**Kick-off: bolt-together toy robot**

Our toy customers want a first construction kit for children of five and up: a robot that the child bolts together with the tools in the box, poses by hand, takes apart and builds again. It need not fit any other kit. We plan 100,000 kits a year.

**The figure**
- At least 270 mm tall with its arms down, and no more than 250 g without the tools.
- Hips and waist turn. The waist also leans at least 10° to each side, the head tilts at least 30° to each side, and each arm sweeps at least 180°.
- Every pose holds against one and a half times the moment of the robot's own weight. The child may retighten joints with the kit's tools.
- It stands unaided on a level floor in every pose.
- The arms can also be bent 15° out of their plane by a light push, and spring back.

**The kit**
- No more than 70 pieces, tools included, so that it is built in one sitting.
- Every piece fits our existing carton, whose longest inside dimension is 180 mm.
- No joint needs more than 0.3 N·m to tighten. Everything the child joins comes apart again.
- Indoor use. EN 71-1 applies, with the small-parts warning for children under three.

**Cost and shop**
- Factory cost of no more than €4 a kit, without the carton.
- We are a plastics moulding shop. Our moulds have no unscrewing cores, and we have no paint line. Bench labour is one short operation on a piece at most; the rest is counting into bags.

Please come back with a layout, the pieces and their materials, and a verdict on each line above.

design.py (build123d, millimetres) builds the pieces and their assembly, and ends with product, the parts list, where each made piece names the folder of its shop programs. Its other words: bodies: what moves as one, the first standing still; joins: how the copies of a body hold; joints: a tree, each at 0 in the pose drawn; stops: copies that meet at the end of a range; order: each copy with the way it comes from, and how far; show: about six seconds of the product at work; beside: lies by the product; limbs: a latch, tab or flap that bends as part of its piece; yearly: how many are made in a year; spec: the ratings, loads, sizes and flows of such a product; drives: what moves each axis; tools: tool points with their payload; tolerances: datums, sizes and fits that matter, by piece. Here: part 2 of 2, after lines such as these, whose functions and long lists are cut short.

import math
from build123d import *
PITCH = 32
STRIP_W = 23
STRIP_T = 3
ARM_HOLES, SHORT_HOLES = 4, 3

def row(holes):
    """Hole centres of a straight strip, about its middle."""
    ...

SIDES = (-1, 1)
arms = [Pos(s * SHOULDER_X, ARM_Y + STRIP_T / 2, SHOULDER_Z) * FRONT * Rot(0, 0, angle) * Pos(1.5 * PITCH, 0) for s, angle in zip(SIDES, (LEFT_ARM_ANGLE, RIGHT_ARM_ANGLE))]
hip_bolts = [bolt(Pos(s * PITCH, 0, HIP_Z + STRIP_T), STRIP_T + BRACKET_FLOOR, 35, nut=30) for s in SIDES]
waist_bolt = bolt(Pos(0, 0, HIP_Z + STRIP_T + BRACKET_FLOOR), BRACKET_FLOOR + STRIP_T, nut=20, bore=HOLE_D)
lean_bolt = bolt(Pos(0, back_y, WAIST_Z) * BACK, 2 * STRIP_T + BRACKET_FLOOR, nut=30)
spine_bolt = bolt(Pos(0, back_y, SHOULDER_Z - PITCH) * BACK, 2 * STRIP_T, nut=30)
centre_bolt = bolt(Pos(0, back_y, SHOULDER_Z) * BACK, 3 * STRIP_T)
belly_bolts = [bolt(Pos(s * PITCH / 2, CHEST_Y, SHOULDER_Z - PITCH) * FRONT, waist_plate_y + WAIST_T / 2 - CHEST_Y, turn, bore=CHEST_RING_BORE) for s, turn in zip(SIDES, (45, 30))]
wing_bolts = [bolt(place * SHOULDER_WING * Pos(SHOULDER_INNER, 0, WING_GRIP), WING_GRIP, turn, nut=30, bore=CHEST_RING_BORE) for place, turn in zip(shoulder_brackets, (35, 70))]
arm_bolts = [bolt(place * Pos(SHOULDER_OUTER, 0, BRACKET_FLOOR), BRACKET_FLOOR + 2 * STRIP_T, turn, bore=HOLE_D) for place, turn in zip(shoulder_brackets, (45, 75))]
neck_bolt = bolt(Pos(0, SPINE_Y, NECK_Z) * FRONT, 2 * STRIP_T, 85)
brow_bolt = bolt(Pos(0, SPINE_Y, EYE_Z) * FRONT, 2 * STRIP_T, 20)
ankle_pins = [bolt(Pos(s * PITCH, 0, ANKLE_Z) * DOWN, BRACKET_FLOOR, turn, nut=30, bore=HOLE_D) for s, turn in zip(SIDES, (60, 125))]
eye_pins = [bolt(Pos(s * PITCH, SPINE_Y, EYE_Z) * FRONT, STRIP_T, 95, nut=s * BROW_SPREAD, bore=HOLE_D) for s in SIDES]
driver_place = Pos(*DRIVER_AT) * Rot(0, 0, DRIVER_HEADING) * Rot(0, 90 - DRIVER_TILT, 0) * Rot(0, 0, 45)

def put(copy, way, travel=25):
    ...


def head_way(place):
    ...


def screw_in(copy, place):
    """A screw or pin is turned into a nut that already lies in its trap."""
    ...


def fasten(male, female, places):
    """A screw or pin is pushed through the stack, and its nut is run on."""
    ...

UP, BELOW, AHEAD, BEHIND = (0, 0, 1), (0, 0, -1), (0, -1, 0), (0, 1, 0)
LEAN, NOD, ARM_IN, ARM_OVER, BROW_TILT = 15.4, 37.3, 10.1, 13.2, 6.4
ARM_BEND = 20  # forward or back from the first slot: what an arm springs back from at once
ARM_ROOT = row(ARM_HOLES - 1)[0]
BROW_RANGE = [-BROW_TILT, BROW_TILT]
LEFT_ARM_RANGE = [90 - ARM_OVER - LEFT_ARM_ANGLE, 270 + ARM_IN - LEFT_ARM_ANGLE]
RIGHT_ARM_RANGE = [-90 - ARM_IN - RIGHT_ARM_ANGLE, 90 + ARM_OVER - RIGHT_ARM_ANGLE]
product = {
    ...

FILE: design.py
    # No stop is moulded in: pieces meet, and a firm hand bends the soft strips a little further
    "stops": [
        *[{"joint": "waist lean", "at": s * LEAN, "between": ["Waist plate-1", "Screw-3"]} for s in SIDES],
        {"joint": "left shoulder", "at": LEFT_ARM_RANGE[0], "between": ["left arm bend", "Axle pin-3"]},
        {"joint": "left shoulder", "at": LEFT_ARM_RANGE[1], "between": ["left arm bend", "Hip bar-1"]},
        {"joint": "right shoulder", "at": RIGHT_ARM_RANGE[0], "between": ["right arm bend", "Hip bar-1"]},
        {"joint": "right shoulder", "at": RIGHT_ARM_RANGE[1], "between": ["right arm bend", "Axle pin-4"]},
        {"joint": "neck", "at": -NOD, "between": ["Hub-4", "Chest-1"]},
        {"joint": "neck", "at": NOD, "between": ["Hub-3", "Chest-1"]},
        {"joint": "brow", "at": BROW_RANGE[0], "between": ["Brow-1", "Nut-17"]},
        {"joint": "brow", "at": BROW_RANGE[1], "between": ["Brow-1", "Nut-16"]},
    ],
    "limbs": [{"name": name, "of": f"Arm-{k}", "box": [[ARM_ROOT[0], -STRIP_W, -STRIP_T], [2 * PITCH, STRIP_W, STRIP_T]],
               "at": list((place * Pos(*ARM_ROOT)).position), "axis": list(Plane(place).y_dir), "range": [-ARM_BEND, ARM_BEND]}
              for k, (name, place) in enumerate(zip(("left arm bend", "right arm bend"), arms), 1)],
    "order": [
        {"put": ["Hip bar-1"]},
        put("Waist bracket-1", UP),
        *fasten("Screw-3", "Nut-3", waist_bolt),
        *[step for k in (1, 2) for step in (
            {"group": f"leg {k}", "steps": [{"put": [f"Leg-{k}"]}, put(f"Nut-{13 + k}", BEHIND), screw_in(f"Axle pin-{k}", ankle_pins[k - 1][0]), put(f"Nut-{k}", BEHIND)]},
            put(f"@leg {k}", BELOW),
            screw_in(f"Screw-{k}", hip_bolts[k - 1][0]),
            {"group": f"foot {k}", "steps": [{"put": [f"Hub-{k}"]}, put(f"Tyre-{k}", BELOW)]},
            put(f"@foot {k}", BELOW))],
        put("Nut-18", AHEAD, 8),
        put("Spine strip-1", BEHIND),
        put("Back strip-1", BEHIND),
        screw_in("Long screw-1", lean_bolt[0]),
        *fasten("Screw-4", "Nut-4", spine_bolt),
        put("Cross strip-1", AHEAD),
        *fasten("Screw-5", "Nut-5", centre_bolt),
        {"group": "breastplate", "steps": [
            {"put": ["Chest-1"]},
            put("Waist plate-1", BEHIND),
            *fasten("Screw-6", "Nut-6", belly_bolts[0]),
            *fasten("Screw-7", "Nut-7", belly_bolts[1]),
            *[step for k, places in enumerate(wing_bolts, 1) for step in (
                put(f"Shoulder bracket-{k}", [-v for v in head_way(places[0])]),
                *fasten(f"Screw-{7 + k}", f"Nut-{7 + k}", places))]]},
        put("Arm-1", AHEAD),
        put("Arm-2", AHEAD),
        put("@breastplate", AHEAD, 40),
        *fasten("Screw-10", "Nut-10", arm_bolts[0]),
        *fasten("Screw-11", "Nut-11", arm_bolts[1]),
        {"group": "face", "steps": [
            {"put": ["Tee-1"]},
            *fasten("Axle pin-3", "Nut-16", eye_pins[0]),
            *fasten("Axle pin-4", "Nut-17", eye_pins[1]),
            put("Brow-1", BEHIND),
            *fasten("Screw-13", "Nut-13", brow_bolt),
            put("Hub-3", AHEAD),
            put("Hub-4", AHEAD)]},
        put("@face", AHEAD, 50),
        *fasten("Screw-12", "Nut-12", neck_bolt),
        put("Spanner-1", UP),
        {"group": "driver", "steps": [{"put": ["Screwdriver-1"]}, put("Driver cap-1", head_way(driver_place))]},
        put("@driver", UP, 45),
    ],
    "show": [
        {"move": {"waist turn": -30, "neck": 18, "brow": BROW_RANGE[0] + 1, "right shoulder": 35, "left eye": 120, "right eye": -120}, "seconds": 0.9},
        {"move": {"right shoulder": -10, "neck": -15, "brow": BROW_RANGE[1] - 1}, "seconds": 0.5},
        {"move": {"right shoulder": 35, "neck": 15, "brow": 0}, "seconds": 0.5},
        {"move": {"waist turn": 30, "waist lean": -12, "neck": -18, "right shoulder": -110, "left shoulder": -130, "left eye": 360, "right eye": -360}, "seconds": 1.3},
        {"move": {"waist turn": 0, "waist lean": 12, "neck": 0, "right shoulder": -43, "left shoulder": -50, "right ankle": -25, "right hip": 50, "left hip": 30, "left ankle": -55}, "seconds": 1},
        {"move": {"waist lean": 0, "left arm bend": -ARM_BEND, "right arm bend": -ARM_BEND, "right ankle": 15, "right hip": -35, "left hip": -20, "left ankle": 40}, "seconds": 1},
        {"move": {"left arm bend": 0, "right arm bend": 0, "left shoulder": 0, "right shoulder": 0, "left ankle": 0, "left hip": 0, "right hip": 0, "right ankle": 0}, "seconds": 1},
    ],
    "beside": ["Spanner-1", "Screwdriver-1", "Driver cap-1"],
    # A child poses every axis by hand and friction keeps the pose: there is no motor, supply, sensor, board or cable.
    "drives": [],
    # The arms end in a free hole and carry nothing but themselves.
    "tools": [{"on": f"Arm-{k}", "at": list((place * Pos(*row(ARM_HOLES)[-1])).position), "payload_kg": 0} for k, place in enumerate(arms, 1)],
    "spec": {"size": [None, None, 300], "grams": 220},
}
